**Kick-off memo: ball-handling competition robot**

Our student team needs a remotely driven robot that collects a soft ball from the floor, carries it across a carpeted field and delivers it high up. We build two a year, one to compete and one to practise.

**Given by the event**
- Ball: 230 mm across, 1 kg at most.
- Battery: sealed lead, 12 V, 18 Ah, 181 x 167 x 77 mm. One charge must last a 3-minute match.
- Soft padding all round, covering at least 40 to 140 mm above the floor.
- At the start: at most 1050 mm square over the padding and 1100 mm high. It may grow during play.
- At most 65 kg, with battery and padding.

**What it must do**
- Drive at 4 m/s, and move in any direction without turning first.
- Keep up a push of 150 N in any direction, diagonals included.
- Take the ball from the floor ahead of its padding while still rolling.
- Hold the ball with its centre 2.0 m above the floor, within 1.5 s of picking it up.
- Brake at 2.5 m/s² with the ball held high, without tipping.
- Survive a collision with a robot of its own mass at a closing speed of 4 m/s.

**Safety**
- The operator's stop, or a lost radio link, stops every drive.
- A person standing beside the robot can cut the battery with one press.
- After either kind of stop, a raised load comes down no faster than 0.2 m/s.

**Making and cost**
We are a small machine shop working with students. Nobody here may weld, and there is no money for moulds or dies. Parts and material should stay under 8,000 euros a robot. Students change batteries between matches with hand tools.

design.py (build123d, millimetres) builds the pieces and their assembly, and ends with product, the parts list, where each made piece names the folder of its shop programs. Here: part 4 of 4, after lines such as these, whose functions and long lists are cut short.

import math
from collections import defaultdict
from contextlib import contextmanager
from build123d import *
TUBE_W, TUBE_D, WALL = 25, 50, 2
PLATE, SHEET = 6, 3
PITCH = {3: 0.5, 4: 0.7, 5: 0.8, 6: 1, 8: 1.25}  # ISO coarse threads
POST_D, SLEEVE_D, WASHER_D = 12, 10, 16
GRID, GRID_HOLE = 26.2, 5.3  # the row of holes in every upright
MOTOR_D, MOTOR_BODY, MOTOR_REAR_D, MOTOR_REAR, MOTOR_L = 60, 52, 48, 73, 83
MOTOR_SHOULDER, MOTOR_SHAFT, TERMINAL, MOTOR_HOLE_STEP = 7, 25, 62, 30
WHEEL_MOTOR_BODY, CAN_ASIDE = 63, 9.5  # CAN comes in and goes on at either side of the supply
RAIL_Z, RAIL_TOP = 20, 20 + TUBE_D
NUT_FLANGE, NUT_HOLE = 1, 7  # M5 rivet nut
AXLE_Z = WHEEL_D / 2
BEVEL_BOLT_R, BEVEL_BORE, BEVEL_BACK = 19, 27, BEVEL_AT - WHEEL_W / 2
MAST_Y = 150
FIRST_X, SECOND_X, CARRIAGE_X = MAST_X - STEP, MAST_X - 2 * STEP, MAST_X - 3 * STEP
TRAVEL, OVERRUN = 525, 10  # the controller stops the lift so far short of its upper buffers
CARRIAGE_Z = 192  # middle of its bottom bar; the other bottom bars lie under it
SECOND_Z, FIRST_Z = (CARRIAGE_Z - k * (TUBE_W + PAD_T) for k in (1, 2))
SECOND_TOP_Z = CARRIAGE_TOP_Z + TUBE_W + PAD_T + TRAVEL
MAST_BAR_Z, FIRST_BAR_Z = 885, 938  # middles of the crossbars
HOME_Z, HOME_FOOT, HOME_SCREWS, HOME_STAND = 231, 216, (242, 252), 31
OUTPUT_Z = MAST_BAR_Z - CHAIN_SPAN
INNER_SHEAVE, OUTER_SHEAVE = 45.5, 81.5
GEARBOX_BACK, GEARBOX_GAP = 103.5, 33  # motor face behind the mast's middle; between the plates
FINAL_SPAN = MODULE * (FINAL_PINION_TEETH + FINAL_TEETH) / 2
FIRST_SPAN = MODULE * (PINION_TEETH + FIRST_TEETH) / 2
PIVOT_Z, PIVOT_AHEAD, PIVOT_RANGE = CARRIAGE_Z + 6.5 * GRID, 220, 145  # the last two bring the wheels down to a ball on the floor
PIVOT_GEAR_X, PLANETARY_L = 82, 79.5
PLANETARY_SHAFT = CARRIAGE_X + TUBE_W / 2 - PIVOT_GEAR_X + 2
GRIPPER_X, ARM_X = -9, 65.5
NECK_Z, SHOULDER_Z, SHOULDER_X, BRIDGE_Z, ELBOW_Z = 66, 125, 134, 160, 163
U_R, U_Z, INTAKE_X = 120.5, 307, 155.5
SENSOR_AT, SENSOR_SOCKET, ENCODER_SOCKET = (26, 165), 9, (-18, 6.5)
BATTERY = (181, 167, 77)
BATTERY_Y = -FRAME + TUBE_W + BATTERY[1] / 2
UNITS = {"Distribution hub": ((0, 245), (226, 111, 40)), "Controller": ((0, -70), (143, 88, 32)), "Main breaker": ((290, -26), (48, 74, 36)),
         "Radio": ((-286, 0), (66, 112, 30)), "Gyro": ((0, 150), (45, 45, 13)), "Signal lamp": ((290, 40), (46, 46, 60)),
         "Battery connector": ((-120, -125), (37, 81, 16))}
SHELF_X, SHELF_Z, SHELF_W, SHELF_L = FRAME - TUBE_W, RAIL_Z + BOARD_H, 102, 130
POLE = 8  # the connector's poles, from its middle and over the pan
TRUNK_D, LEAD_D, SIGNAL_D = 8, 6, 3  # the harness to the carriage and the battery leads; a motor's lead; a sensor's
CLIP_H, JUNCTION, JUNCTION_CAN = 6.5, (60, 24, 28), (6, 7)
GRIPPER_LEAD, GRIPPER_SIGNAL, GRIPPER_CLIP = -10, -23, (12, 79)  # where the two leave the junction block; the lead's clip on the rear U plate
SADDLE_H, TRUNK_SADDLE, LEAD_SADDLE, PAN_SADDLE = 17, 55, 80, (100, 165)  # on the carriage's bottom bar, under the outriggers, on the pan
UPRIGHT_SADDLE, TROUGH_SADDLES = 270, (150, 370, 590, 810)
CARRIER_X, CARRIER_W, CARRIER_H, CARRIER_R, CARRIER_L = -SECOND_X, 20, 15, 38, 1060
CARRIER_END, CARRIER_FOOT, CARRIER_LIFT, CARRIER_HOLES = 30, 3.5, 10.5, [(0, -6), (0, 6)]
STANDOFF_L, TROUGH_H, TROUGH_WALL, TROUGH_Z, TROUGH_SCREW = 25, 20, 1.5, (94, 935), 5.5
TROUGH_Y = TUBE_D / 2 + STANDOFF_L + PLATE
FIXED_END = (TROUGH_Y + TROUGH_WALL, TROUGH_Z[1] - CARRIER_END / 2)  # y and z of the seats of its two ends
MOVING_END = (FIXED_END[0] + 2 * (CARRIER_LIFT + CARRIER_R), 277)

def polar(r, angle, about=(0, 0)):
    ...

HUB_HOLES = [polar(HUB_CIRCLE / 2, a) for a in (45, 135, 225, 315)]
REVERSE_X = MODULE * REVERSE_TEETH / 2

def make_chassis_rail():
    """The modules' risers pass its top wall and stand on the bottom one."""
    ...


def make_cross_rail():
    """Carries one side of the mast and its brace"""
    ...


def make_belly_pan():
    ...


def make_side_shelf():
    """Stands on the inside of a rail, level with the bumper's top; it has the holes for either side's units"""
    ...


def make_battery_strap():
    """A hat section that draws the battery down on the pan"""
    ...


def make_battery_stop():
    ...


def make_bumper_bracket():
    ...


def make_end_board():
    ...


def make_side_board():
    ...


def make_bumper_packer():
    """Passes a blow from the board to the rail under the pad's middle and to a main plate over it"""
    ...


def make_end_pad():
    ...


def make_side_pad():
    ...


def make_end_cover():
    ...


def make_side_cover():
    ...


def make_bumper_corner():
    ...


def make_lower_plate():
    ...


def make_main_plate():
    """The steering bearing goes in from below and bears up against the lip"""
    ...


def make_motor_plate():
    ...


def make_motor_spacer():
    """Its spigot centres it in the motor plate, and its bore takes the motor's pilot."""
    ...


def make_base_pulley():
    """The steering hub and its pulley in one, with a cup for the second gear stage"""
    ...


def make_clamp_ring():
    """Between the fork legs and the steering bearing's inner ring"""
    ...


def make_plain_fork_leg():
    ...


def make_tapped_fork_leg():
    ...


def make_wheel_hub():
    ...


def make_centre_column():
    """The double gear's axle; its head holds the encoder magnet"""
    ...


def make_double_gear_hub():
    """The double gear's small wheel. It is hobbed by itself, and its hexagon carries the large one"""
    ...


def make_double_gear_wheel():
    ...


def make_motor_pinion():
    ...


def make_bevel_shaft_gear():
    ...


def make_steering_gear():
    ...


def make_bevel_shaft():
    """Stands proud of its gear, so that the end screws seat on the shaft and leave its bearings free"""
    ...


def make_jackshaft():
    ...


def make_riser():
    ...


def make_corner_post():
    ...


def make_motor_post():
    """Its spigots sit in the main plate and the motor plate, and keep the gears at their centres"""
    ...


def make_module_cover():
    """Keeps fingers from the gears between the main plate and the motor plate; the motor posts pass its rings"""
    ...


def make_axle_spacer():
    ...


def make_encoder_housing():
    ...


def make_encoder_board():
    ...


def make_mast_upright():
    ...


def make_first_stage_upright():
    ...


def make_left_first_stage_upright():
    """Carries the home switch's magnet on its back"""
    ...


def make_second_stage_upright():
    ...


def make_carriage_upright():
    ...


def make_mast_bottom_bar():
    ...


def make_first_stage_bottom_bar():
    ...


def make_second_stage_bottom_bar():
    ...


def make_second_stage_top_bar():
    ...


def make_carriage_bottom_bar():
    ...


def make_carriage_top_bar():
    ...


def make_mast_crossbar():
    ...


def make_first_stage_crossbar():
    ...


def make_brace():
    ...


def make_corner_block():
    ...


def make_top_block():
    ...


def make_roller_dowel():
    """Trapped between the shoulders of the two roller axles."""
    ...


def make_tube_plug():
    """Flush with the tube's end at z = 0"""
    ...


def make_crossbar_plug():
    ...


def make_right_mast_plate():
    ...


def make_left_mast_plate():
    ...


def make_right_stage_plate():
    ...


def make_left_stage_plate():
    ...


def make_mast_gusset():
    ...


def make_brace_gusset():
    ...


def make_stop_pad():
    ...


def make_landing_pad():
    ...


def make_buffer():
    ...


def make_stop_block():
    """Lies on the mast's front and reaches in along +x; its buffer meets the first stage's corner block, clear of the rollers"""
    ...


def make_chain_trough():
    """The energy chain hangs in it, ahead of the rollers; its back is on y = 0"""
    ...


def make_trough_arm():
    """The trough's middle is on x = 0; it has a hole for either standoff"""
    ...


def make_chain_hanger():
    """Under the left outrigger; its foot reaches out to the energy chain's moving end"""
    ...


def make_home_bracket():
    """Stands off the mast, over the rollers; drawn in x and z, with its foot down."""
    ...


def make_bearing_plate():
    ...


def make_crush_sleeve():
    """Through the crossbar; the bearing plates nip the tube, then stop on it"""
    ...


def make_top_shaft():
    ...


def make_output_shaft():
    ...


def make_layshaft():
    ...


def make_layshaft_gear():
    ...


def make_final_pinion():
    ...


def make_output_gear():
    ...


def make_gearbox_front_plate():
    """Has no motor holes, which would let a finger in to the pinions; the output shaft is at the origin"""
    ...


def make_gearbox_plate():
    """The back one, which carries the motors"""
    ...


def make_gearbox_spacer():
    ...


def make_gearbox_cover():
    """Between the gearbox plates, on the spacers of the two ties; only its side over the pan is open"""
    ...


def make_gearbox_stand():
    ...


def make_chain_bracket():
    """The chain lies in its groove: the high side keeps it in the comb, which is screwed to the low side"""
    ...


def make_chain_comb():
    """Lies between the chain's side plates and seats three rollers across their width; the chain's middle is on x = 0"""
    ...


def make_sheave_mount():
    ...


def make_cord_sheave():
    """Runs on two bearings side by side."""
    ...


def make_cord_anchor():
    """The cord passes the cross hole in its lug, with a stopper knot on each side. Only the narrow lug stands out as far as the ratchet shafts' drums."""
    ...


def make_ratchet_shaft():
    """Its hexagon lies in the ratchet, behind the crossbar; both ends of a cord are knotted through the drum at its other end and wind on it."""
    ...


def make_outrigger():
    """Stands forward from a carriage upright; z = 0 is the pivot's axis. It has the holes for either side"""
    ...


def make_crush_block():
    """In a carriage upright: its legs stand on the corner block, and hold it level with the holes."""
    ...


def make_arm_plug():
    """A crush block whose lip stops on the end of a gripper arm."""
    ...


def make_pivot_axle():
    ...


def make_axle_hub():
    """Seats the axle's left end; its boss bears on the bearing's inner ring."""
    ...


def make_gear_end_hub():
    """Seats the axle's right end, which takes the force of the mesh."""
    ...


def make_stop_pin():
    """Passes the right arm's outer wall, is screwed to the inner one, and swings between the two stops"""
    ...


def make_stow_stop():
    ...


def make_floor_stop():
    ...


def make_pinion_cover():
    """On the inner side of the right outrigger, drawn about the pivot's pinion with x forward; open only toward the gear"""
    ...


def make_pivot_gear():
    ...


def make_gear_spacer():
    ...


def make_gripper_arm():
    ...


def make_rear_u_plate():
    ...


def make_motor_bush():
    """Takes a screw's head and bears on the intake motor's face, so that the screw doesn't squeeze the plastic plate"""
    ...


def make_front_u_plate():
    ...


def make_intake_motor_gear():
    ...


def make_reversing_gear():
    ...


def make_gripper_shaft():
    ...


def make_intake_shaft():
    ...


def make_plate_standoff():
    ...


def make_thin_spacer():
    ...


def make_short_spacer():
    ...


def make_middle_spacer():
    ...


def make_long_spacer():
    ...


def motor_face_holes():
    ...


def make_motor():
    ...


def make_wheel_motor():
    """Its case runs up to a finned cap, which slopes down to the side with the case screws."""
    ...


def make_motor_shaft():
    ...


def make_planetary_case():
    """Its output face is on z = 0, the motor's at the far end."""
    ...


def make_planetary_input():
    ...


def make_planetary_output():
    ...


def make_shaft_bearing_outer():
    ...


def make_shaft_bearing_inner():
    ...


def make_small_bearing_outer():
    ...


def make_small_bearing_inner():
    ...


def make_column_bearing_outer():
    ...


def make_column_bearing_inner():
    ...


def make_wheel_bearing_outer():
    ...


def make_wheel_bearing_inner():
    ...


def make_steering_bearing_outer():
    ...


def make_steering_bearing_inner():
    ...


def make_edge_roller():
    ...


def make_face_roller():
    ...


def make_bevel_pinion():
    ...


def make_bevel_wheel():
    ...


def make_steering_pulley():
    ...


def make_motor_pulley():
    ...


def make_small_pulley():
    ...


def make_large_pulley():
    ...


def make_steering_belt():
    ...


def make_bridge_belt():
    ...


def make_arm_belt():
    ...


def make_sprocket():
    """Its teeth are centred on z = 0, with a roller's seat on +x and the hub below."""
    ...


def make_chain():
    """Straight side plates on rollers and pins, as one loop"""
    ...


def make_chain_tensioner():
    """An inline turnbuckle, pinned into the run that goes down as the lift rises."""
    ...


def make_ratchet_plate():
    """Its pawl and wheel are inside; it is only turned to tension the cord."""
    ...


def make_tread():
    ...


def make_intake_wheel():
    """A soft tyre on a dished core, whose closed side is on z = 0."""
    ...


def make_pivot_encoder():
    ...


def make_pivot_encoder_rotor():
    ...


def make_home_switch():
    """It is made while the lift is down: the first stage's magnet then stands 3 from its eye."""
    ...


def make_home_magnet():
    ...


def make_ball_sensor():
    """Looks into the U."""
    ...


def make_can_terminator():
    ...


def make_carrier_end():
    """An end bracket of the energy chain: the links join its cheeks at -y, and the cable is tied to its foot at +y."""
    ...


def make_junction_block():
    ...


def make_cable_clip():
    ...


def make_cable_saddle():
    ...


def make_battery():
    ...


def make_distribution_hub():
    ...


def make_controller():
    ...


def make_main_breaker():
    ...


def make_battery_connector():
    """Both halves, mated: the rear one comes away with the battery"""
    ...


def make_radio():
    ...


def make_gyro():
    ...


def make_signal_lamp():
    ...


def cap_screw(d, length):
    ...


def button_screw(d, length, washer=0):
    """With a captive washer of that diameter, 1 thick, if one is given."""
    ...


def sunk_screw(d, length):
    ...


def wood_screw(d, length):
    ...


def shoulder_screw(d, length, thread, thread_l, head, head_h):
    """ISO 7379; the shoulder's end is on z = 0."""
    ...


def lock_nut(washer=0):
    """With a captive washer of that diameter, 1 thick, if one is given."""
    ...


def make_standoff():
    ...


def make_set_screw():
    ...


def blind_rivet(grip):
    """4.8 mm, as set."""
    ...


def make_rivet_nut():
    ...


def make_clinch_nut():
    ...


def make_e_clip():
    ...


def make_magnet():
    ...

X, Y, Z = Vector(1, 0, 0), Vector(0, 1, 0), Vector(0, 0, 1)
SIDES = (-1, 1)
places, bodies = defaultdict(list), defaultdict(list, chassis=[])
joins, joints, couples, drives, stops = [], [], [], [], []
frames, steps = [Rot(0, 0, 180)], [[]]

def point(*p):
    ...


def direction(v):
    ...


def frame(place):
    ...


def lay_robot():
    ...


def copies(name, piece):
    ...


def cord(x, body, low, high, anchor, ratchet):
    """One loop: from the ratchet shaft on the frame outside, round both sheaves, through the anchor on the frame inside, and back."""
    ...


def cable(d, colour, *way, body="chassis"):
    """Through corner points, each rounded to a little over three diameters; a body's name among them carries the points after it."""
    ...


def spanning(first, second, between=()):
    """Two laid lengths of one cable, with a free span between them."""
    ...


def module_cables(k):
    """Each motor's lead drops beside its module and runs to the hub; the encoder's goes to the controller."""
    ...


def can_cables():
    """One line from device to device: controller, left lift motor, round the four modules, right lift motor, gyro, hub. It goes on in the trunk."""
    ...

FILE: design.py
def trunk_cables():
    """Up the trough's side, down through the energy chain, and along the left outrigger to the junction block; y is measured from the mast."""
    x, down, up, side = CARRIER_X, FIXED_END[0] + CARRIER_LIFT, MOVING_END[0] - CARRIER_LIFT, (CARRIER_X - TUBE_W / 2 - SADDLE_H, TROUGH_Y + TROUGH_H / 2)
    fixed, moving = FIXED_END[1] - CARRIER_END / 2, MOVING_END[1] - CARRIER_END / 2
    bend, top = (fixed + moving + math.pi * CARRIER_R - CARRIER_L) / 2, TROUGH_Z[1] + 25
    block, under, hub = TUBE_D / 2 + SADDLE_H, PIVOT_Z - TUBE_D / 2 - SADDLE_H, 198.5 - MAST_Y
    loop = [("chassis", down, fixed, -Z), ("first stage", down, bend, -Z), ("first stage", down + CARRIER_R, bend - CARRIER_R, Y), ("first stage", up, bend, Z), ("carriage", up, moving, Z)]
    links = [[body, point(x, y, z), direction(v)] for body, y, z, v in loop]
    trunk = cable(TRUNK_D, "black", (-85, hub, 53), (-85, hub, 80), (*side, 80), (*side, 850), (side[0], down + 42, 920), (side[0], down + 42, top), (x, down, top), (x, down, FIXED_END[1]))
    tail = cable(TRUNK_D, "black", (x, up, MOVING_END[1]), (x, up, under), (-CARRIAGE_X, LEAD_SADDLE + 20, under), (-CARRIAGE_X, block, under), (-CARRIAGE_X, block, UPRIGHT_SADDLE - 25),
                 (-TRUNK_SADDLE - 19, block, CARRIAGE_Z), (-JUNCTION[0] / 2, block, CARRIAGE_Z), body="carriage")
    return [spanning(trunk, tail, links), {"d": CARRIER_H, "finish": "black plastic", "through": links}]


def pivot_cables():
    """The pivot motor's lead, with CAN out and back at its sides, under the right outrigger; y is measured from the mast."""
    block, under, motor_x = TUBE_D / 2 + SADDLE_H, PIVOT_Z - TUBE_D / 2 - SADDLE_H, CARRIAGE_X + TUBE_W / 2 + PLANETARY_L + TERMINAL
    way = [(JUNCTION[0] / 2, block, CARRIAGE_Z), (TRUNK_SADDLE + 10, block, CARRIAGE_Z), (CARRIAGE_X, block, UPRIGHT_SADDLE - 20), (CARRIAGE_X, block, under), (CARRIAGE_X, LEAD_SADDLE + 30, under)]
    lines = []
    for s, d, colour in ((-1, SIGNAL_D, "yellow"), (0, LEAD_D, "red"), (1, SIGNAL_D, "yellow")):
        aside = [Vector(p) + Vector(-JUNCTION_CAN[0] * (k > 0), JUNCTION_CAN[1], JUNCTION_CAN[0]) * s for k, p in enumerate(way)]
        middle = polar(s * CAN_ASIDE, 90 - MOTOR_HOLE_STEP, (PIVOT_AHEAD - FINAL_SPAN, PIVOT_Z))
        lead_in, socket = (polar(r, -MOTOR_HOLE_STEP, middle) for r in (MOTOR_D, MOTOR_D / 2))
        lines.append(cable(d, colour, *aside, (FIRST_X, *lead_in), (motor_x, *lead_in), (motor_x, *socket), body="carriage"))
    return lines


def gripper_cables():
    """Two are tied to the front of the fixed axle, and bend over it with the gripper. CAN runs on by the ball sensor and the encoder to the intake motor."""
    front, axis, face, z = TUBE_D / 2 + JUNCTION[2], PIVOT_AHEAD, TUBE_D / 2 + PLATE, PIVOT_Z
    back, clip, lane = axis - face - TERMINAL, axis - face - CLIP_H, GRIPPER_X - GRIPPER_CLIP[0]
    sensor_x, sensor_y, sensor_z = GRIPPER_X - SENSOR_AT[0], axis + face + SENSOR_SOCKET, z + SENSOR_AT[1]
    encoder_x, encoder_z = GRIPPER_X - ARM_X + TUBE_W / 2 + ENCODER_SOCKET[1], z + ENCODER_SOCKET[0]

    def to_gripper(d, colour, port, *way):
        x = way[0][0]
        tied = cable(d, colour, (port, front, CARRIAGE_Z), (port, front + 35, CARRIAGE_Z), (x, axis + 10, z - 17), (x, axis + 10, z), body="carriage")
        return spanning(tied, cable(d, colour, *way, body="gripper"))

    def to_motor(aside, out):
        middle = polar(aside, 120, (GRIPPER_X - REVERSE_X, z + BRIDGE_Z))
        return [(x, back, height) for x, height in (polar(r, 210, middle) for r in (out, MOTOR_D / 2))]

    edge, high = z + NECK_Z, z + GRIPPER_CLIP[1] + 25
    return [to_gripper(LEAD_D, "red", GRIPPER_LEAD, (lane, clip, edge), (lane, clip, high), (lane, back, high), (lane - 45, back, high), *to_motor(0, 55)),
            to_gripper(SIGNAL_D, "yellow", GRIPPER_SIGNAL, (sensor_x, axis - 24, edge - 22), (sensor_x, axis - 24, edge - 10), (sensor_x, sensor_y, edge - 10), (sensor_x, sensor_y, sensor_z - 8)),
            cable(SIGNAL_D, "yellow", (sensor_x - 18, sensor_y, sensor_z), (sensor_x - 31, sensor_y, sensor_z), (sensor_x - 31, sensor_y, sensor_z - 25), (encoder_x, sensor_y, high),
                  (encoder_x, sensor_y, encoder_z), (encoder_x, axis + 23, encoder_z), body="gripper"),
            cable(SIGNAL_D, "yellow", (encoder_x, axis - 23, encoder_z), (encoder_x, clip, encoder_z), (encoder_x, clip, high - 20), *to_motor(CAN_ASIDE, 64), body="gripper")]

def cables():
    lines = [line for s in SIDES for line in cord(s * OUTER_SHEAVE, "first stage", FIRST_Z, FIRST_BAR_Z, ("second stage", SECOND_Z), ("chassis", MAST_BAR_Z))]
    lines += [line for s in SIDES for line in cord(s * INNER_SHEAVE, "second stage", SECOND_Z, SECOND_TOP_Z, ("carriage", CARRIAGE_Z), ("first stage", FIRST_BAR_Z))]
    lines += [line for k in range(4) for line in module_cables(k)] + can_cables()
    with frame(Pos(0, MAST_Y, 0)):
        lines += trunk_cables() + pivot_cables() + gripper_cables()
    (_, hub_y), (hub_l, hub_w, _) = UNITS["Distribution hub"]
    (_, brain_y), (brain_l, brain_w, _) = UNITS["Controller"]
    (fuse_x, fuse_y), (radio_x, _), (lamp_x, lamp_y) = (UNITS[name][0] for name in ("Main breaker", "Radio", "Signal lamp"))
    stud, over, edge = SHELF_Z + 36, SHELF_Z + 64, SHELF_X - SHELF_W - 7
    hub, post, y, z = hub_y - hub_w / 2, BATTERY_Y + BATTERY[1] / 2 + 6, MAST_Y - GEARBOX_BACK - TERMINAL, OUTPUT_Z + FINAL_SPAN
    (plug_x, plug_y), (_, plug_l, _) = UNITS["Battery connector"]
    plus, minus, rear, fore, pole = plug_x - POLE, plug_x + POLE, plug_y - plug_l / 2, plug_y + plug_l / 2, RAIL_Z + POLE
    home, feed, held = MAST_Y - TUBE_D / 2 - HOME_STAND + 4, PAN_SADDLE[0], RAIL_Z + SADDLE_H
    lines += [cable(LEAD_D, "red", (s * (FIRST_SPAN + MOTOR_D / 2), y, z), (s * 138, y, z), (s * 138, y, 32), (s * 138, hub + 14, 32), (s * hub_l / 2, hub + 14, 32)) for s in SIDES]
    return lines + [
        cable(TRUNK_D, "red", (70, post, 81), (70, post, 126), (plus, -200, 126), (plus, -200, pole), (plus, rear, pole)),  # battery to connector
        cable(TRUNK_D, "red", (plus, fore, pole), (plus, -55, pole), (plus, -55, 100), (-100, -140, 100), (edge, -140, 100), (fuse_x, -110, 100), (fuse_x, -110, over),
              (fuse_x, fuse_y - 24, over), (fuse_x, fuse_y - 24, stud)),  # on to the main breaker
        cable(TRUNK_D, "red", (fuse_x, fuse_y + 24, stud), (fuse_x, fuse_y + 24, over), (edge, fuse_y + 24, over), (edge, fuse_y + 24, 104), (feed, 15, 104), (feed, 15, held),
              (feed, hub, held)),  # main breaker to hub
        cable(TRUNK_D, "black", (-feed, hub, held), (-feed, 20, held), (minus, -40, pole), (minus, fore, pole)),  # hub back to the connector
        cable(TRUNK_D, "black", (minus, rear, pole), (minus, -200, pole), (minus, -200, 114), (-70, post, 114), (-70, post, 81)),  # and to the battery
        cable(4, "red", (60, hub, 26), (60, brain_y + brain_w / 2, 26)),  # controller's supply
        cable(4, "red", (radio_x, 56, SHELF_Z + 15), (radio_x, 76, SHELF_Z + 15), (radio_x, 76, 78), (-150, 76, 78), (-150, 160, 78), (-60, hub + 9, 75), (-60, hub + 9, 53)),  # radio's supply
        cable(5, "blue", (radio_x, -56, SHELF_Z + 15), (radio_x, -80, SHELF_Z + 15), (radio_x, -66, 78), (-92, -66, 78), (-92, -88, 36), (-brain_l / 2, -88, 36)),  # Ethernet
        cable(SIGNAL_D, "black", (lamp_x, lamp_y + 23, SHELF_Z + 12), (lamp_x, 78, SHELF_Z + 12), (lamp_x, 78, 76), (edge, -60, 76), (92, -60, 76), (92, -85, 36), (brain_l / 2, -85, 36)),  # signal lamp
        cable(SIGNAL_D, "black", (-FIRST_X, home, HOME_Z - 18), (-FIRST_X, home, 64), (-FIRST_X, brain_y + 33, 64), (-45, brain_y + 33, 64), (-45, brain_y + 33, 46)),  # home switch
    ]


# ---- The parts list

ALUMINIUM, HARD_ALUMINIUM, STEEL = "aluminium 6061-T6", "aluminium 7075-T6", "alloy steel 42CrMo4"
PALE, PALE_BLUE, GREY, DARK, ORANGE = "#f0f0e2 anodised", "#e0fcff anodised", "#66726e anodised", "#3c3c38 anodised", "#ff8020 fabric"
MOTOR = "brushless motor 60 mm with driver and encoder, 8 mm spline, 12 V, 6000 rpm, 0.4 N m lasting, 7 N m stall"
WHEEL_MOTOR = "brushless motor 60 mm with finned driver and encoder, 8 mm spline, 12 V, 6000 rpm, 0.4 N m lasting, 7 N m stall"
PLANETARY = "planetary gearbox 16:1, two stages, 8 mm spline input, 12 hexagon output"
ENCODER = "through-bore absolute encoder 12 V, CAN, 12 hexagon bore"
SHAFT_BEARING_NAME = "flanged ball bearing 12 hexagon x 28 x 7.5, extended inner ring"
SMALL_BEARING_NAME = "flanged ball bearing 8 hexagon x 16 x 5, extended inner ring"
COLUMN_BEARING_NAME = "flanged ball bearing 8 x 16 x 5, extended inner ring"
WHEEL_BEARING_NAME = "flanged ball bearing 10 x 22 x 6, extended inner ring"
STEERING_BEARING_NAME = "thin section bearing 100 x 116 x 8, four-point, 9.4 kN"
ROLL = 400
ROLL_TURN = math.degrees(ROLL / AXLE_Z)


def made(folder, material, finish):
    return {"folder": folder, "material": material, "finish": finish}


def bought(name, material, finish, grams, threads=()):
    return {"bought": name, "material": material, "finish": finish, "grams": grams} | ({"threads": threads} if threads else {})


def thread(d, p, z0, z1, male=False):
    return {"male": male, "d": d, "pitch": PITCH[d], "from": [*p, z0], "to": [*p, z1]}


PIECES = {
    "Battery pad": made("stop_pad", "rubber NR", "black rubber"),
    "Roller dowel": made("roller_dowel", "hardened shaft steel", "ground steel"),
    "Chassis rail": made("chassis_rail", ALUMINIUM, PALE),
    "Cross rail": made("cross_rail", ALUMINIUM, PALE),
    "Battery stop": made("battery_stop", ALUMINIUM, PALE),
    "Bumper bracket": made("bumper_bracket", ALUMINIUM, PALE),
    "Bumper corner": made("bumper_corner", ALUMINIUM, PALE),
    "Mast upright": made("mast_upright", ALUMINIUM, PALE),
    "First stage upright": made("first_stage_upright", ALUMINIUM, PALE),
    "Left first stage upright": made("left_first_stage_upright", ALUMINIUM, PALE),
    "Second stage upright": made("second_stage_upright", ALUMINIUM, PALE),
    "Carriage upright": made("carriage_upright", ALUMINIUM, PALE),
    "Mast bottom bar": made("mast_bottom_bar", ALUMINIUM, PALE),
    "First stage bottom bar": made("first_stage_bottom_bar", ALUMINIUM, PALE),
    "Second stage bottom bar": made("second_stage_bottom_bar", ALUMINIUM, PALE),
    "Second stage top bar": made("second_stage_top_bar", ALUMINIUM, PALE),
    "Carriage bottom bar": made("carriage_bottom_bar", ALUMINIUM, PALE),
    "Carriage top bar": made("carriage_top_bar", ALUMINIUM, PALE),
    "Mast crossbar": made("mast_crossbar", ALUMINIUM, PALE),
    "First stage crossbar": made("first_stage_crossbar", ALUMINIUM, PALE),
    "Brace": made("brace", ALUMINIUM, PALE),
    "Right mast plate": made("right_mast_plate", ALUMINIUM, PALE),
    "Left mast plate": made("left_mast_plate", ALUMINIUM, PALE),
    "Right stage plate": made("right_stage_plate", ALUMINIUM, PALE),
    "Left stage plate": made("left_stage_plate", ALUMINIUM, PALE),
    "Mast gusset": made("mast_gusset", ALUMINIUM, PALE),
    "Brace gusset": made("brace_gusset", ALUMINIUM, PALE),
    "Outrigger": made("outrigger", ALUMINIUM, PALE),
    "Chain trough": made("chain_trough", ALUMINIUM, PALE),
    "Trough arm": made("trough_arm", ALUMINIUM, PALE),
    "Cord anchor": made("cord_anchor", ALUMINIUM, PALE),
    "Sheave mount": made("sheave_mount", ALUMINIUM, PALE),
    "Bearing plate": made("bearing_plate", ALUMINIUM, PALE),
    "Top block": made("top_block", ALUMINIUM, PALE),
    "Corner block": made("corner_block", ALUMINIUM, PALE),
    "Lower plate": made("lower_plate", ALUMINIUM, PALE),
    "Belly pan": made("belly_pan", ALUMINIUM, "aluminium"),
    "Main plate": made("main_plate", ALUMINIUM, "aluminium"),
    "Motor plate": made("motor_plate", ALUMINIUM, "aluminium"),
    "Motor spacer": made("motor_spacer", ALUMINIUM, "aluminium"),
    "Base pulley": made("base_pulley", ALUMINIUM, "aluminium"),
    "Clamp ring": made("clamp_ring", ALUMINIUM, "aluminium"),
    "Plain fork leg": made("plain_fork_leg", ALUMINIUM, "aluminium"),
    "Tapped fork leg": made("tapped_fork_leg", ALUMINIUM, "aluminium"),
    "Wheel hub": made("wheel_hub", ALUMINIUM, "aluminium"),
    "Riser": made("riser", ALUMINIUM, "aluminium"),
    "Corner post": made("corner_post", ALUMINIUM, "aluminium"),
    "Motor post": made("motor_post", ALUMINIUM, "aluminium"),
    "Axle spacer": made("axle_spacer", ALUMINIUM, "aluminium"),
    "Tube plug": made("tube_plug", ALUMINIUM, "aluminium"),
    "Crossbar plug": made("crossbar_plug", ALUMINIUM, "aluminium"),
    "Gearbox plate": made("gearbox_plate", ALUMINIUM, "aluminium"),
    "Gearbox front plate": made("gearbox_front_plate", ALUMINIUM, "aluminium"),
    "Gearbox spacer": made("gearbox_spacer", ALUMINIUM, "aluminium"),
    "Gearbox stand": made("gearbox_stand", ALUMINIUM, "aluminium"),
    "Chain bracket": made("chain_bracket", ALUMINIUM, "aluminium"),
    "Crush sleeve": made("crush_sleeve", ALUMINIUM, "aluminium"),
    "Plate standoff": made("plate_standoff", ALUMINIUM, "aluminium"),
    "Motor bush": made("motor_bush", ALUMINIUM, "aluminium"),
    "Stop block": made("stop_block", ALUMINIUM, "aluminium"),
    "Axle hub": made("axle_hub", ALUMINIUM, GREY),
    "Gear end hub": made("gear_end_hub", ALUMINIUM, GREY),
    "Gear spacer": made("gear_spacer", ALUMINIUM, GREY),
    "Cord sheave": made("cord_sheave", ALUMINIUM, "#f0a010 anodised"),
    "Gripper arm": made("gripper_arm", ALUMINIUM, PALE_BLUE),
    "Home bracket": made("home_bracket", ALUMINIUM, PALE_BLUE),
    "Battery strap": made("battery_strap", "aluminium 5052-H32", "aluminium"),
    "Side shelf": made("side_shelf", "aluminium 5052-H32", "aluminium"),
    "Chain hanger": made("chain_hanger", "aluminium 5052-H32", "aluminium"),
    "Double gear hub": made("double_gear_hub", HARD_ALUMINIUM, DARK),
    "Double gear wheel": made("double_gear_wheel", HARD_ALUMINIUM, DARK),
    "Steering gear": made("steering_gear", HARD_ALUMINIUM, DARK),
    "Layshaft gear": made("layshaft_gear", HARD_ALUMINIUM, DARK),
    "Output gear": made("output_gear", HARD_ALUMINIUM, DARK),
    "Pivot gear": made("pivot_gear", HARD_ALUMINIUM, DARK),
    "Intake motor gear": made("intake_motor_gear", HARD_ALUMINIUM, DARK),
    "Reversing gear": made("reversing_gear", HARD_ALUMINIUM, DARK),
    "Pivot axle": made("pivot_axle", HARD_ALUMINIUM, DARK),
    "Top shaft": made("top_shaft", HARD_ALUMINIUM, DARK),
    "Output shaft": made("output_shaft", HARD_ALUMINIUM, DARK),
    "Layshaft": made("layshaft", HARD_ALUMINIUM, DARK),
    "Gripper shaft": made("gripper_shaft", HARD_ALUMINIUM, DARK),
    "Intake shaft": made("intake_shaft", HARD_ALUMINIUM, DARK),
    "Ratchet shaft": made("ratchet_shaft", HARD_ALUMINIUM, DARK),
    "Stop pin": made("stop_pin", HARD_ALUMINIUM, DARK),
    "Motor pinion": made("motor_pinion", STEEL, "blackened steel"),
    "Final pinion": made("final_pinion", STEEL, "blackened steel"),
    "Bevel shaft gear": made("bevel_shaft_gear", STEEL, "blackened steel"),
    "Bevel shaft": made("bevel_shaft", STEEL, "blackened steel"),
    "Jackshaft": made("jackshaft", STEEL, "blackened steel"),
    "Chain comb": made("chain_comb", STEEL, "blackened steel"),
    "Centre column": made("centre_column", "stainless steel 303", "stainless steel"),
    "Thin spacer": made("thin_spacer", "acetal (POM)", "black plastic"),
    "Short spacer": made("short_spacer", "acetal (POM)", "black plastic"),
    "Middle spacer": made("middle_spacer", "acetal (POM)", "black plastic"),
    "Long spacer": made("long_spacer", "acetal (POM)", "black plastic"),
    "Rear U plate": made("rear_u_plate", "PC", "#f0f0e2 plastic"),
    "Front U plate": made("front_u_plate", "PC", "#f0f0e2 plastic"),
    "Encoder housing": made("encoder_housing", "PA12", "black plastic"),
    "Crush block": made("crush_block", "PA12", "black plastic"),
    "Arm plug": made("arm_plug", "PA12", "black plastic"),
    "Stow stop": made("stow_stop", "PA12", "black plastic"),
    "Floor stop": made("floor_stop", "PA12", "black plastic"),
    "Encoder board": made("encoder_board", "FR4", "green plastic"),
    "Module cover": made("module_cover", "PA12", "black plastic"),
    "Gearbox cover": made("gearbox_cover", "PA12", "black plastic"),
    "Pinion cover": made("pinion_cover", "PA12", "black plastic"),
    "Stop pad": made("stop_pad", "rubber NR", "black rubber"),
    "Landing pad": made("landing_pad", "rubber NR", "black rubber"),
    "Buffer": made("buffer", "rubber NR", "black rubber"),
    "End bumper board": made("end_board", "spruce", "#f0f0e2 paint"),
    "Side bumper board": made("side_board", "spruce", "#f0f0e2 paint"),
    "Bumper packer": made("bumper_packer", "plywood", "#f0f0e2 paint"),
    "End bumper pad": made("end_pad", "foam", "grey foam"),
    "Side bumper pad": made("side_pad", "foam", "grey foam"),
    "End bumper cover": made("end_cover", "fabric", ORANGE),
    "Side bumper cover": made("side_cover", "fabric", ORANGE),
    "Motor": bought(MOTOR, "aluminium", "#55554f paint", 500, [thread(5, p, 0, -12) for p in motor_face_holes()]),
    "Motor shaft": bought(MOTOR, "steel", "steel", 40, [thread(4, (0, 0), MOTOR_SHAFT, MOTOR_SHAFT - 9)]),
    "Wheel motor": bought(WHEEL_MOTOR, "aluminium", "#55554f paint", 500, [thread(5, p, 0, -12) for p in motor_face_holes()]),
    "Wheel motor shaft": bought(WHEEL_MOTOR, "steel", "steel", 40, [thread(4, (0, 0), MOTOR_SHAFT, MOTOR_SHAFT - 9)]),
    "Planetary case": bought(PLANETARY, "aluminium", "#55554f paint", 250),
    "Planetary input": bought(PLANETARY, "steel", "steel", 50),
    "Planetary output": bought(PLANETARY, "steel", "steel", 200, [thread(5, (0, 0), PLANETARY_SHAFT, PLANETARY_SHAFT - 11)]),
    "Shaft bearing outer ring": bought(SHAFT_BEARING_NAME, "bearing steel", "ground steel", 16),
    "Shaft bearing inner ring": bought(SHAFT_BEARING_NAME, "bearing steel", "ground steel", 8),
    "Small bearing outer ring": bought(SMALL_BEARING_NAME, "bearing steel", "ground steel", 3),
    "Small bearing inner ring": bought(SMALL_BEARING_NAME, "bearing steel", "ground steel", 1.5),
    "Column bearing outer ring": bought(COLUMN_BEARING_NAME, "bearing steel", "ground steel", 3),
    "Column bearing inner ring": bought(COLUMN_BEARING_NAME, "bearing steel", "ground steel", 1.5),
    "Wheel bearing outer ring": bought(WHEEL_BEARING_NAME, "bearing steel", "ground steel", 8),
    "Wheel bearing inner ring": bought(WHEEL_BEARING_NAME, "bearing steel", "ground steel", 3),
    "Steering bearing outer ring": bought(STEERING_BEARING_NAME, "bearing steel", "ground steel", 67),
    "Steering bearing inner ring": bought(STEERING_BEARING_NAME, "bearing steel", "ground steel", 49),
    "Edge roller": {"bought": "BEARING 626"},
    "Face roller": bought("ball bearing MR126ZZ, 6 x 12 x 4", "bearing steel", "ground steel", 1.7),
    "Bevel pinion": bought("bevel gear, module 1.5, 15 teeth, 8 hexagon bore", "hardened steel", "blackened steel", 38),
    "Bevel wheel": bought("bevel gear, module 1.5, 45 teeth", "hardened steel", "blackened steel", 115, [thread(4, polar(BEVEL_BOLT_R, a), BEVEL_BACK, BEVEL_BACK - 5) for a in (0, 120, 240)]),
    "Steering pulley": bought("timing pulley HTD 5M, 18 teeth, 9 mm belt, 8 hexagon bore", "aluminium 6061", "aluminium", 17),
    "Motor pulley": bought("timing pulley HTD 5M, 15 teeth, 9 mm belt, 8 mm spline bore", "aluminium 6061", "aluminium", 11),
    "Small pulley": bought("timing pulley HTD 5M, 15 teeth, 9 mm belt, 12 hexagon bore", "aluminium 6061", "aluminium", 9),
    "Large pulley": bought("timing pulley HTD 5M, 30 teeth, 9 mm belt, 12 hexagon bore", "aluminium 6061", "aluminium", 40),
    "Steering belt": bought("timing belt HTD 5M, 9 wide, endless, 400 long", "rubber", "black rubber", 14) | {"flexible": True},
    "Bridge belt": bought("timing belt HTD 5M, 9 wide, endless, 300 long", "rubber", "black rubber", 10) | {"flexible": True},
    "Arm belt": bought("timing belt HTD 5M, 9 wide, endless, 465 long", "rubber", "black rubber", 16) | {"flexible": True},
    "Sprocket": bought("sprocket 06B-1, 15 teeth, 12 hexagon bore", "aluminium 7075", DARK, 28),
    "Chain": bought("roller chain 06B-1, simplex, 186 pitches", "steel", "steel", 725),
    "Chain tensioner": bought("inline turnbuckle clip for 06B-1 chain", "steel", "blackened steel", 30),
    "Ratchet plate": bought("ratchet plate, 12 hexagon bore", "steel", "#6f6f6a paint", 55),
    "Tread": bought("moulded tread 102 x 38 for a 90 rim", "rubber NBR", "black rubber", 70),
    "Intake wheel": bought("intake wheel 102 x 50, 35 Shore A, 12 hexagon bore", "TPE", "#babab2 plastic", 190),
    "Pivot encoder": bought(ENCODER, "PC", "#77776f plastic", 30, [thread(5, p, 0, 12) for p in HUB_HOLES[2:]]),
    "Pivot encoder rotor": bought(ENCODER, "acetal", "black plastic", 5),
    "Home switch": bought("Hall-effect home switch 5 V 8 mA, open collector", "PBT", "black plastic", 10, [thread(3, (s * GRID / 2, 0), 0, 8) for s in SIDES]),
    "Home magnet": bought("deep pot magnet 8 x 20, M3 thread", "steel", "zinc steel", 7, [thread(3, (0, 0), 0, 5)]),
    "Ball sensor": bought("infrared distance sensor 12 V, CAN", "PC", "black plastic", 12, [thread(3, (s * GRID / 2, 0), 0, 14) for s in SIDES]),
    "Battery": bought("sealed lead battery 12 V 18 Ah", "ABS", "#303030 plastic", 5700),
    "Distribution hub": bought("power distribution hub 12 V, 20 branches with 40 A breakers, fused 12 V outputs", "PC", "#303030 plastic", 620),
    "Controller": bought("robot controller 12 V 5 W, with CAN, Ethernet, analogue and digital inputs", "ABS", "#b8b8b8 plastic", 330),
    "Main breaker": bought("main circuit breaker 120 A with a red stop button that trips it", "PBT", "#a01818 plastic", 110),
    "Radio": bought("robot radio 12 V 6 W, Ethernet", "aluminium", "#303030 paint", 180),
    "Gyro": bought("inertial sensor 12 V, CAN", "PC", "black plastic", 30),
    "Signal lamp": bought("LED signal lamp 12 V 1 W, amber", "PC", "#ff9a1e plastic", 70),
    "Encoder magnet": bought("disc magnet 6 x 3, magnetised across its diameter", "NdFeB", "chrome", 0.6),
    "Wheel axle": bought("shoulder screw 10 x 60, M8, ISO 7379, 12.9, thread lock", "alloy steel", "blackened steel", 50, [thread(8, (0, 0), 0, -13, True)]),
    "Roller axle": bought("shoulder screw 6 x 20, M5, ISO 7379, 12.9, thread lock", "alloy steel", "blackened steel", 8.2, [thread(5, (0, 0), 0, -9.5, True)]),
    "Sheave axle": bought("shoulder screw 6 x 12, M5, ISO 7379, 12.9, thread lock", "alloy steel", "blackened steel", 6.4, [thread(5, (0, 0), 0, -9.5, True)]),
    "End screw M4x8": bought("button screw M4x8 with captive washer 11, thread lock", "steel 10.9", "zinc steel", 2, [thread(4, (0, 0), 0, -7, True)]),
    "End screw M5x10": bought("button screw M5x10 with captive washer 16, thread lock", "steel 10.9", "zinc steel", 4, [thread(5, (0, 0), 0, -9, True)]),
    "Washer screw M5x75": bought("button screw M5x75 with captive washer 16", "steel 10.9", "zinc steel", 13, [thread(5, (0, 0), -52, -74, True)]),
    "Button screw M4x8": {"bought": "ISO7380 M4x8"},
    "Button screw M4x10": {"bought": "ISO7380 M4x10"},
    "Button screw M5x10": {"bought": "ISO7380 M5x10"},
    "Button screw M5x45": {"bought": "ISO7380 M5x45"},
    "Button screw M5x60": {"bought": "ISO7380 M5x60"},
    "Cap screw M3x6": {"bought": "ISO4762 M3x6"},
    "Cap screw M3x10": {"bought": "ISO4762 M3x10"},
    "Cap screw M3x12": {"bought": "ISO4762 M3x12"},
    "Cap screw M4x60": {"bought": "ISO4762 M4x60"},
    "Cap screw M5x12": {"bought": "ISO4762 M5x12"},
    "Cap screw M5x16": {"bought": "ISO4762 M5x16"},
    "Cap screw M5x25": {"bought": "ISO4762 M5x25"},
    "Cap screw M5x30": {"bought": "ISO4762 M5x30"},
    "Cap screw M5x55": {"bought": "ISO4762 M5x55"},
    "Cap screw M5x90": {"bought": "ISO4762 M5x90"},
    "Sunk screw M5x16": {"bought": "ISO10642 M5x16"},
    "Sunk screw M5x25": {"bought": "ISO10642 M5x25"},
    "Sunk screw M5x55": {"bought": "ISO10642 M5x55"},
    "Sunk screw M6x20": {"bought": "ISO10642 M6x20"},
    "Wood screw 3x20": {"bought": "WOOD 3x20"},
    "Wood screw 3.5x16": {"bought": "WOOD 3.5x16"},
    "Lock nut": {"bought": "ISO7040 M5"},
    "Washer nut": bought("lock nut M5 with captive washer 16", "steel", "zinc steel", 2.7, [thread(5, (0, 0), 0, 7.2)]),
    "Standoff M5x25": bought("hexagon standoff M5 x 25, male and female, thread lock", "steel", "zinc steel", 10, [thread(5, (0, 0), 0, -10, True), thread(5, (0, 0), STANDOFF_L, STANDOFF_L - 12)]),
    "Set screw": {"bought": "ISO4026 M4x6"},
    "E-clip": {"bought": "DIN6799 9"},
    "Rivet for 5 mm": bought("blind rivet 4.8 x 10, dome, aluminium, grip 4 to 6", "aluminium AlMg3.5", "aluminium", 1.2) | {"set": True},
    "Rivet for 8 mm": bought("blind rivet 4.8 x 12, dome, aluminium, grip 6 to 8", "aluminium AlMg3.5", "aluminium", 1.4) | {"set": True},
    "Steel rivet for 5 mm": bought("blind rivet ISO 15979 4.8 x 10, dome, steel, grip 4 to 6, 2.9 kN in shear", "steel", "zinc steel", 2.6) | {"set": True},
    "Steel rivet for 8 mm": bought("blind rivet ISO 15979 4.8 x 12, dome, steel, grip 6 to 8, 2.9 kN in shear", "steel", "zinc steel", 2.8) | {"set": True},
    "Rivet nut": bought("rivet nut M5, flat head, grip 0.5 to 3", "steel", "zinc steel", 2, [thread(5, (0, 0), NUT_FLANGE, -10)]) | {"set": True},
    "Junction block": bought("junction block with keyed plugs, 2 x 40 A and CAN", "PA6", "#303030 plastic", 55),
    "Energy chain": bought("energy chain 16 x 10 inside, R38, 1060 long, snap-open links: its fixed end bracket with tie-down", "PA6", "black plastic", 4),
    "Energy chain end": bought("moving end bracket with tie-down for a 16 x 10 energy chain", "PA6", "black plastic", 4),
    "CAN terminator": bought("CAN terminator plug, 120 ohm", "PA6", "black plastic", 1),
    "Cable clip": bought("self-adhesive cable clip 8 mm", "PA6", "black plastic", 1),
    "Column screw M4x20": bought("button screw M4x20 with thread lock", "steel 10.9", "zinc steel", 2.2, [thread(4, (0, 0), 0, -20, True)]),
    "Thread lock screw M4x12": bought("socket cap screw M4x12 with thread lock", "steel 12.9", "blackened steel", 2, [thread(4, (0, 0), 0, -12, True)]),
    "Thread lock screw M4x25": bought("socket cap screw M4x25 with thread lock", "steel 12.9", "blackened steel", 3, [thread(4, (0, 0), -5, -25, True)]),
    "Thread lock screw M5x8": bought("socket cap screw M5x8 with thread lock", "steel 12.9", "blackened steel", 2.7, [thread(5, (0, 0), 0, -8, True)]),
    "Clinch nut": {"bought": "CLINCH M4"},
    "Cable saddle": bought("self-adhesive stand-off cable clip with its tie, 3 to 8 mm", "PA6", "black plastic", 1.5),
    "Battery connector": bought("two-pole connector 120 A, keyed, a mated pair", "PC", "#a01818 plastic", 90),
}

if __name__ == "__main__":
    lay_robot()
    assembly = Compound(children=[
        *copies("Chassis rail", make_chassis_rail()),  # Chassis rail
        *copies("Cross rail", make_cross_rail()),  # Cross rail
        *copies("Battery stop", make_battery_stop()),  # Battery stop
        *copies("Bumper bracket", make_bumper_bracket()),  # Bumper bracket
        *copies("Bumper corner", make_bumper_corner()),  # Bumper corner
        *copies("Mast upright", make_mast_upright()),  # Mast upright
        *copies("First stage upright", make_first_stage_upright()),  # First stage upright
        *copies("Left first stage upright", make_left_first_stage_upright()),  # Left first stage upright
        *copies("Second stage upright", make_second_stage_upright()),  # Second stage upright
        *copies("Carriage upright", make_carriage_upright()),  # Carriage upright
        *copies("Mast bottom bar", make_mast_bottom_bar()),  # Mast bottom bar
        *copies("First stage bottom bar", make_first_stage_bottom_bar()),  # First stage bottom bar
        *copies("Second stage bottom bar", make_second_stage_bottom_bar()),  # Second stage bottom bar
        *copies("Second stage top bar", make_second_stage_top_bar()),  # Second stage top bar
        *copies("Carriage bottom bar", make_carriage_bottom_bar()),  # Carriage bottom bar
        *copies("Carriage top bar", make_carriage_top_bar()),  # Carriage top bar
        *copies("Mast crossbar", make_mast_crossbar()),  # Mast crossbar
        *copies("First stage crossbar", make_first_stage_crossbar()),  # First stage crossbar
        *copies("Brace", make_brace()),  # Brace
        *copies("Right mast plate", make_right_mast_plate()),  # Right mast plate
        *copies("Left mast plate", make_left_mast_plate()),  # Left mast plate
        *copies("Right stage plate", make_right_stage_plate()),  # Right stage plate
        *copies("Left stage plate", make_left_stage_plate()),  # Left stage plate
        *copies("Mast gusset", make_mast_gusset()),  # Mast gusset
        *copies("Brace gusset", make_brace_gusset()),  # Brace gusset
        *copies("Outrigger", make_outrigger()),  # Outrigger
        *copies("Chain trough", make_chain_trough()),  # Chain trough
        *copies("Trough arm", make_trough_arm()),  # Trough arm
        *copies("Cord anchor", make_cord_anchor()),  # Cord anchor
        *copies("Sheave mount", make_sheave_mount()),  # Sheave mount
        *copies("Bearing plate", make_bearing_plate()),  # Bearing plate
        *copies("Top block", make_top_block()),  # Top block
        *copies("Corner block", make_corner_block()),  # Corner block
        *copies("Lower plate", make_lower_plate()),  # Lower plate
        *copies("Belly pan", make_belly_pan()),  # Belly pan
        *copies("Main plate", make_main_plate()),  # Main plate
        *copies("Motor plate", make_motor_plate()),  # Motor plate
        *copies("Motor spacer", make_motor_spacer()),  # Motor spacer
        *copies("Base pulley", make_base_pulley()),  # Base pulley
        *copies("Clamp ring", make_clamp_ring()),  # Clamp ring
        *copies("Plain fork leg", make_plain_fork_leg()),  # Plain fork leg
        *copies("Tapped fork leg", make_tapped_fork_leg()),  # Tapped fork leg
        *copies("Wheel hub", make_wheel_hub()),  # Wheel hub
        *copies("Riser", make_riser()),  # Riser
        *copies("Corner post", make_corner_post()),  # Corner post
        *copies("Motor post", make_motor_post()),  # Motor post
        *copies("Axle spacer", make_axle_spacer()),  # Axle spacer
        *copies("Tube plug", make_tube_plug()),  # Tube plug
        *copies("Crossbar plug", make_crossbar_plug()),  # Crossbar plug
        *copies("Gearbox plate", make_gearbox_plate()),  # Gearbox plate
        *copies("Gearbox front plate", make_gearbox_front_plate()),  # Gearbox front plate
        *copies("Gearbox spacer", make_gearbox_spacer()),  # Gearbox spacer
        *copies("Gearbox stand", make_gearbox_stand()),  # Gearbox stand
        *copies("Chain bracket", make_chain_bracket()),  # Chain bracket
        *copies("Crush sleeve", make_crush_sleeve()),  # Crush sleeve
        *copies("Plate standoff", make_plate_standoff()),  # Plate standoff
        *copies("Motor bush", make_motor_bush()),  # Motor bush
        *copies("Stop block", make_stop_block()),  # Stop block
        *copies("Axle hub", make_axle_hub()),  # Axle hub
        *copies("Gear end hub", make_gear_end_hub()),  # Gear end hub
        *copies("Gear spacer", make_gear_spacer()),  # Gear spacer
        *copies("Cord sheave", make_cord_sheave()),  # Cord sheave
        *copies("Gripper arm", make_gripper_arm()),  # Gripper arm
        *copies("Home bracket", make_home_bracket()),  # Home bracket
        *copies("Battery strap", make_battery_strap()),  # Battery strap
        *copies("Side shelf", make_side_shelf()),  # Side shelf
        *copies("Chain hanger", make_chain_hanger()),  # Chain hanger
        *copies("Double gear hub", make_double_gear_hub()),  # Double gear hub
        *copies("Double gear wheel", make_double_gear_wheel()),  # Double gear wheel
        *copies("Steering gear", make_steering_gear()),  # Steering gear
        *copies("Layshaft gear", make_layshaft_gear()),  # Layshaft gear
        *copies("Output gear", make_output_gear()),  # Output gear
        *copies("Pivot gear", make_pivot_gear()),  # Pivot gear
        *copies("Intake motor gear", make_intake_motor_gear()),  # Intake motor gear
        *copies("Reversing gear", make_reversing_gear()),  # Reversing gear
        *copies("Pivot axle", make_pivot_axle()),  # Pivot axle
        *copies("Top shaft", make_top_shaft()),  # Top shaft
        *copies("Output shaft", make_output_shaft()),  # Output shaft
        *copies("Layshaft", make_layshaft()),  # Layshaft
        *copies("Gripper shaft", make_gripper_shaft()),  # Gripper shaft
        *copies("Intake shaft", make_intake_shaft()),  # Intake shaft
        *copies("Ratchet shaft", make_ratchet_shaft()),  # Ratchet shaft
        *copies("Stop pin", make_stop_pin()),  # Stop pin
        *copies("Motor pinion", make_motor_pinion()),  # Motor pinion
        *copies("Final pinion", make_final_pinion()),  # Final pinion
        *copies("Bevel shaft gear", make_bevel_shaft_gear()),  # Bevel shaft gear
        *copies("Bevel shaft", make_bevel_shaft()),  # Bevel shaft
        *copies("Jackshaft", make_jackshaft()),  # Jackshaft
        *copies("Chain comb", make_chain_comb()),  # Chain comb
        *copies("Centre column", make_centre_column()),  # Centre column
        *copies("Thin spacer", make_thin_spacer()),  # Thin spacer
        *copies("Short spacer", make_short_spacer()),  # Short spacer
        *copies("Middle spacer", make_middle_spacer()),  # Middle spacer
        *copies("Long spacer", make_long_spacer()),  # Long spacer
        *copies("Rear U plate", make_rear_u_plate()),  # Rear U plate
        *copies("Front U plate", make_front_u_plate()),  # Front U plate
        *copies("Encoder housing", make_encoder_housing()),  # Encoder housing
        *copies("Crush block", make_crush_block()),  # Crush block
        *copies("Arm plug", make_arm_plug()),  # Arm plug
        *copies("Stow stop", make_stow_stop()),  # Stow stop
        *copies("Floor stop", make_floor_stop()),  # Floor stop
        *copies("Encoder board", make_encoder_board()),  # Encoder board
        *copies("Module cover", make_module_cover()),  # Module cover
        *copies("Gearbox cover", make_gearbox_cover()),  # Gearbox cover
        *copies("Pinion cover", make_pinion_cover()),  # Pinion cover
        *copies("Stop pad", make_stop_pad()),  # Stop pad
        *copies("Landing pad", make_landing_pad()),  # Landing pad
        *copies("Buffer", make_buffer()),  # Buffer
        *copies("End bumper board", make_end_board()),  # End bumper board
        *copies("Side bumper board", make_side_board()),  # Side bumper board
        *copies("Bumper packer", make_bumper_packer()),  # Bumper packer
        *copies("End bumper pad", make_end_pad()),  # End bumper pad
        *copies("Side bumper pad", make_side_pad()),  # Side bumper pad
        *copies("End bumper cover", make_end_cover()),  # End bumper cover
        *copies("Side bumper cover", make_side_cover()),  # Side bumper cover
        *copies("Motor", make_motor()),  # Motor
        *copies("Motor shaft", make_motor_shaft()),  # Motor shaft
        *copies("Wheel motor", make_wheel_motor()),  # Wheel motor
        *copies("Wheel motor shaft", make_motor_shaft()),  # Wheel motor shaft
        *copies("Planetary case", make_planetary_case()),  # Planetary case
        *copies("Planetary input", make_planetary_input()),  # Planetary input
        *copies("Planetary output", make_planetary_output()),  # Planetary output
        *copies("Shaft bearing outer ring", make_shaft_bearing_outer()),  # Shaft bearing outer ring
        *copies("Shaft bearing inner ring", make_shaft_bearing_inner()),  # Shaft bearing inner ring
        *copies("Small bearing outer ring", make_small_bearing_outer()),  # Small bearing outer ring
        *copies("Small bearing inner ring", make_small_bearing_inner()),  # Small bearing inner ring
        *copies("Column bearing outer ring", make_column_bearing_outer()),  # Column bearing outer ring
        *copies("Column bearing inner ring", make_column_bearing_inner()),  # Column bearing inner ring
        *copies("Wheel bearing outer ring", make_wheel_bearing_outer()),  # Wheel bearing outer ring
        *copies("Wheel bearing inner ring", make_wheel_bearing_inner()),  # Wheel bearing inner ring
        *copies("Steering bearing outer ring", make_steering_bearing_outer()),  # Steering bearing outer ring
        *copies("Steering bearing inner ring", make_steering_bearing_inner()),  # Steering bearing inner ring
        *copies("Edge roller", make_edge_roller()),  # Edge roller
        *copies("Face roller", make_face_roller()),  # Face roller
        *copies("Bevel pinion", make_bevel_pinion()),  # Bevel pinion
        *copies("Bevel wheel", make_bevel_wheel()),  # Bevel wheel
        *copies("Steering pulley", make_steering_pulley()),  # Steering pulley
        *copies("Motor pulley", make_motor_pulley()),  # Motor pulley
        *copies("Small pulley", make_small_pulley()),  # Small pulley
        *copies("Large pulley", make_large_pulley()),  # Large pulley
        *copies("Steering belt", make_steering_belt()),  # Steering belt
        *copies("Bridge belt", make_bridge_belt()),  # Bridge belt
        *copies("Arm belt", make_arm_belt()),  # Arm belt
        *copies("Sprocket", make_sprocket()),  # Sprocket
        *copies("Chain", make_chain()),  # Chain
        *copies("Chain tensioner", make_chain_tensioner()),  # Chain tensioner
        *copies("Ratchet plate", make_ratchet_plate()),  # Ratchet plate
        *copies("Tread", make_tread()),  # Tread
        *copies("Intake wheel", make_intake_wheel()),  # Intake wheel
        *copies("Pivot encoder", make_pivot_encoder()),  # Pivot encoder
        *copies("Pivot encoder rotor", make_pivot_encoder_rotor()),  # Pivot encoder rotor
        *copies("Home switch", make_home_switch()),  # Home switch
        *copies("Home magnet", make_home_magnet()),  # Home magnet
        *copies("Ball sensor", make_ball_sensor()),  # Ball sensor
        *copies("Battery", make_battery()),  # Battery
        *copies("Distribution hub", make_distribution_hub()),  # Distribution hub
        *copies("Controller", make_controller()),  # Controller
        *copies("Main breaker", make_main_breaker()),  # Main breaker
        *copies("Radio", make_radio()),  # Radio
        *copies("Gyro", make_gyro()),  # Gyro
        *copies("Signal lamp", make_signal_lamp()),  # Signal lamp
        *copies("Encoder magnet", make_magnet()),  # Encoder magnet
        *copies("Wheel axle", shoulder_screw(10, 60, 8, 13, 16, 7)),  # Wheel axle
        *copies("Roller axle", shoulder_screw(6, 20, 5, 9.5, 10, 4.5)),  # Roller axle
        *copies("Sheave axle", shoulder_screw(6, 12, 5, 9.5, 10, 4.5)),  # Sheave axle
        *copies("End screw M4x8", button_screw(4, 8, 11)),  # End screw M4x8
        *copies("End screw M5x10", button_screw(5, 10, WASHER_D)),  # End screw M5x10
        *copies("Washer screw M5x75", button_screw(5, 75, WASHER_D)),  # Washer screw M5x75
        *copies("Button screw M4x8", button_screw(4, 8)),  # Button screw M4x8
        *copies("Button screw M4x10", button_screw(4, 10)),  # Button screw M4x10
        *copies("Button screw M5x10", button_screw(5, 10)),  # Button screw M5x10
        *copies("Button screw M5x45", button_screw(5, 45)),  # Button screw M5x45
        *copies("Button screw M5x60", button_screw(5, 60)),  # Button screw M5x60
        *copies("Cap screw M3x6", cap_screw(3, 6)),  # Cap screw M3x6
        *copies("Cap screw M3x10", cap_screw(3, 10)),  # Cap screw M3x10
        *copies("Cap screw M3x12", cap_screw(3, 12)),  # Cap screw M3x12
        *copies("Cap screw M4x60", cap_screw(4, 60)),  # Cap screw M4x60
        *copies("Cap screw M5x12", cap_screw(5, 12)),  # Cap screw M5x12
        *copies("Cap screw M5x16", cap_screw(5, 16)),  # Cap screw M5x16
        *copies("Cap screw M5x25", cap_screw(5, 25)),  # Cap screw M5x25
        *copies("Cap screw M5x30", cap_screw(5, 30)),  # Cap screw M5x30
        *copies("Cap screw M5x55", cap_screw(5, 55)),  # Cap screw M5x55
        *copies("Cap screw M5x90", cap_screw(5, 90)),  # Cap screw M5x90
        *copies("Sunk screw M5x16", sunk_screw(5, 16)),  # Sunk screw M5x16
        *copies("Sunk screw M5x25", sunk_screw(5, 25)),  # Sunk screw M5x25
        *copies("Sunk screw M5x55", sunk_screw(5, 55)),  # Sunk screw M5x55
        *copies("Sunk screw M6x20", sunk_screw(6, 20)),  # Sunk screw M6x20
        *copies("Wood screw 3x20", wood_screw(3, 20)),  # Wood screw 3x20
        *copies("Wood screw 3.5x16", wood_screw(3.5, 16)),  # Wood screw 3.5x16
        *copies("Lock nut", lock_nut()),  # Lock nut
        *copies("Washer nut", lock_nut(WASHER_D)),  # Washer nut
        *copies("Standoff M5x25", make_standoff()),  # Standoff M5x25
        *copies("Set screw", make_set_screw()),  # Set screw
        *copies("E-clip", make_e_clip()),  # E-clip
        *copies("Rivet for 5 mm", blind_rivet(5)),  # Rivet for 5 mm
        *copies("Rivet for 8 mm", blind_rivet(8)),  # Rivet for 8 mm
        *copies("Steel rivet for 5 mm", blind_rivet(5)),  # Steel rivet for 5 mm
        *copies("Steel rivet for 8 mm", blind_rivet(8)),  # Steel rivet for 8 mm
        *copies("Rivet nut", make_rivet_nut()),  # Rivet nut

        *copies("Roller dowel", make_roller_dowel()),  # Roller dowel
        *copies("Junction block", make_junction_block()),  # Junction block
        *copies("Energy chain", make_carrier_end()),  # Energy chain
        *copies("Energy chain end", make_carrier_end()),  # Energy chain end
        *copies("CAN terminator", make_can_terminator()),  # CAN terminator
        *copies("Cable clip", make_cable_clip()),  # Cable clip
        *copies("Battery pad", make_stop_pad()),  # Battery pad
        *copies("Column screw M4x20", button_screw(4, 20)),  # Column screw M4x20
        *copies("Thread lock screw M4x12", cap_screw(4, 12)),  # Thread lock screw M4x12
        *copies("Thread lock screw M4x25", cap_screw(4, 25)),  # Thread lock screw M4x25
        *copies("Thread lock screw M5x8", cap_screw(5, 8)),  # Thread lock screw M5x8
        *copies("Clinch nut", make_clinch_nut()),  # Clinch nut
        *copies("Cable saddle", make_cable_saddle()),  # Cable saddle
        *copies("Battery connector", make_battery_connector()),  # Battery connector
    ])

    product = {
        "name": "Competition robot with swerve drive, cascade lift and wheeled intake",
        "yearly": 2,  # one to compete and one to practise
        "pieces": PIECES,
        "bodies": bodies,
        "joins": joins,
        "joints": joints,
        "couples": couples,
        "stops": stops,
        "drives": drives,
        "rolls": {"along": direction(Y), "wheels": [["wheel 2", "Tread-2"], ["wheel 4", "Tread-4"]]},  # all four roll, once wheels 1 and 3 are steered into line
        "tools": [{"on": "Rear U plate-1", "at": point(GRIPPER_X, MAST_Y + PIVOT_AHEAD - TUBE_D / 2, PIVOT_Z + U_Z), "payload_kg": 1}],
        # 12 V rail: battery, 18 Ah, through 6 AWG leads, its connector and the 120 A main breaker to the hub.
        # The operator's stop button, or a lost radio link, stops every drive through the controller: lift, pivot and gripper at once, wheels and steering
        #   after the wheels have slowed at 3 m/s2. The drivers then short their windings, so that the lift
        #   sinks slowly to its pad and the pivot to a buffer; no motor has a friction brake. The main breaker, on the right shelf, isolates the stopped robot.
        # Each of the 12 motors holds its own driver and rotor encoder. It has a 40 A breaker in the hub, and a sleeved, thin-wall 12 AWG pair.
        #   The pivot and gripper motors' pairs share the trunk, which runs in the energy chain to the carriage's junction block.
        # Fused 12 V outputs of the hub: controller 10 A, radio 10 A, and 5 A for the gyro and, through the trunk, the ball sensor and pivot encoder (in their CAN leads).
        # CAN is one line with 120 ohm at each end: controller (terminator built in), left lift motor, the eight swerve motors, right lift motor, gyro, hub,
        #   trunk, pivot motor, ball sensor, pivot encoder, intake motor, terminator plug.
        # 5 V rail: controller, 1 A, for the four steering encoder boards (10 mA each), on analogue inputs 0 to 3, and the home switch (8 mA), on digital input 0.
        # The signal lamp is on the lamp output, the radio on Ethernet.
        "cables": cables(),
        "order": steps[0],  # the cords go in after the chain, and the cables before the bumpers
        "show": [
            {"move": {"steer 1": 90, "steer 3": 90, "pivot": PIVOT_RANGE - 1}, "seconds": 0.8},  # line the wheels up and lower the gripper
            {"move": {"roll": ROLL, "wheel 1": -ROLL_TURN, "wheel 3": ROLL_TURN, "left intake": 720}, "seconds": 1.2},  # drive up and draw the ball in
            {"move": {"lift": TRAVEL - OVERRUN, "pivot": 50}, "seconds": 1.6},
            {"move": {"left intake": 0}, "seconds": 0.6, "steady": True},  # eject
            {"move": {"lift": 0, "pivot": 0, "roll": 0, "wheel 1": 0, "wheel 3": 0}, "seconds": 1.6},
            {"move": {"steer 1": 0, "steer 2": 90, "steer 3": 0, "steer 4": 90}, "seconds": 0.5},  # ready to drive off sideways
        ],
        "spec": {"grams": 50000, "volts": 12},
    }
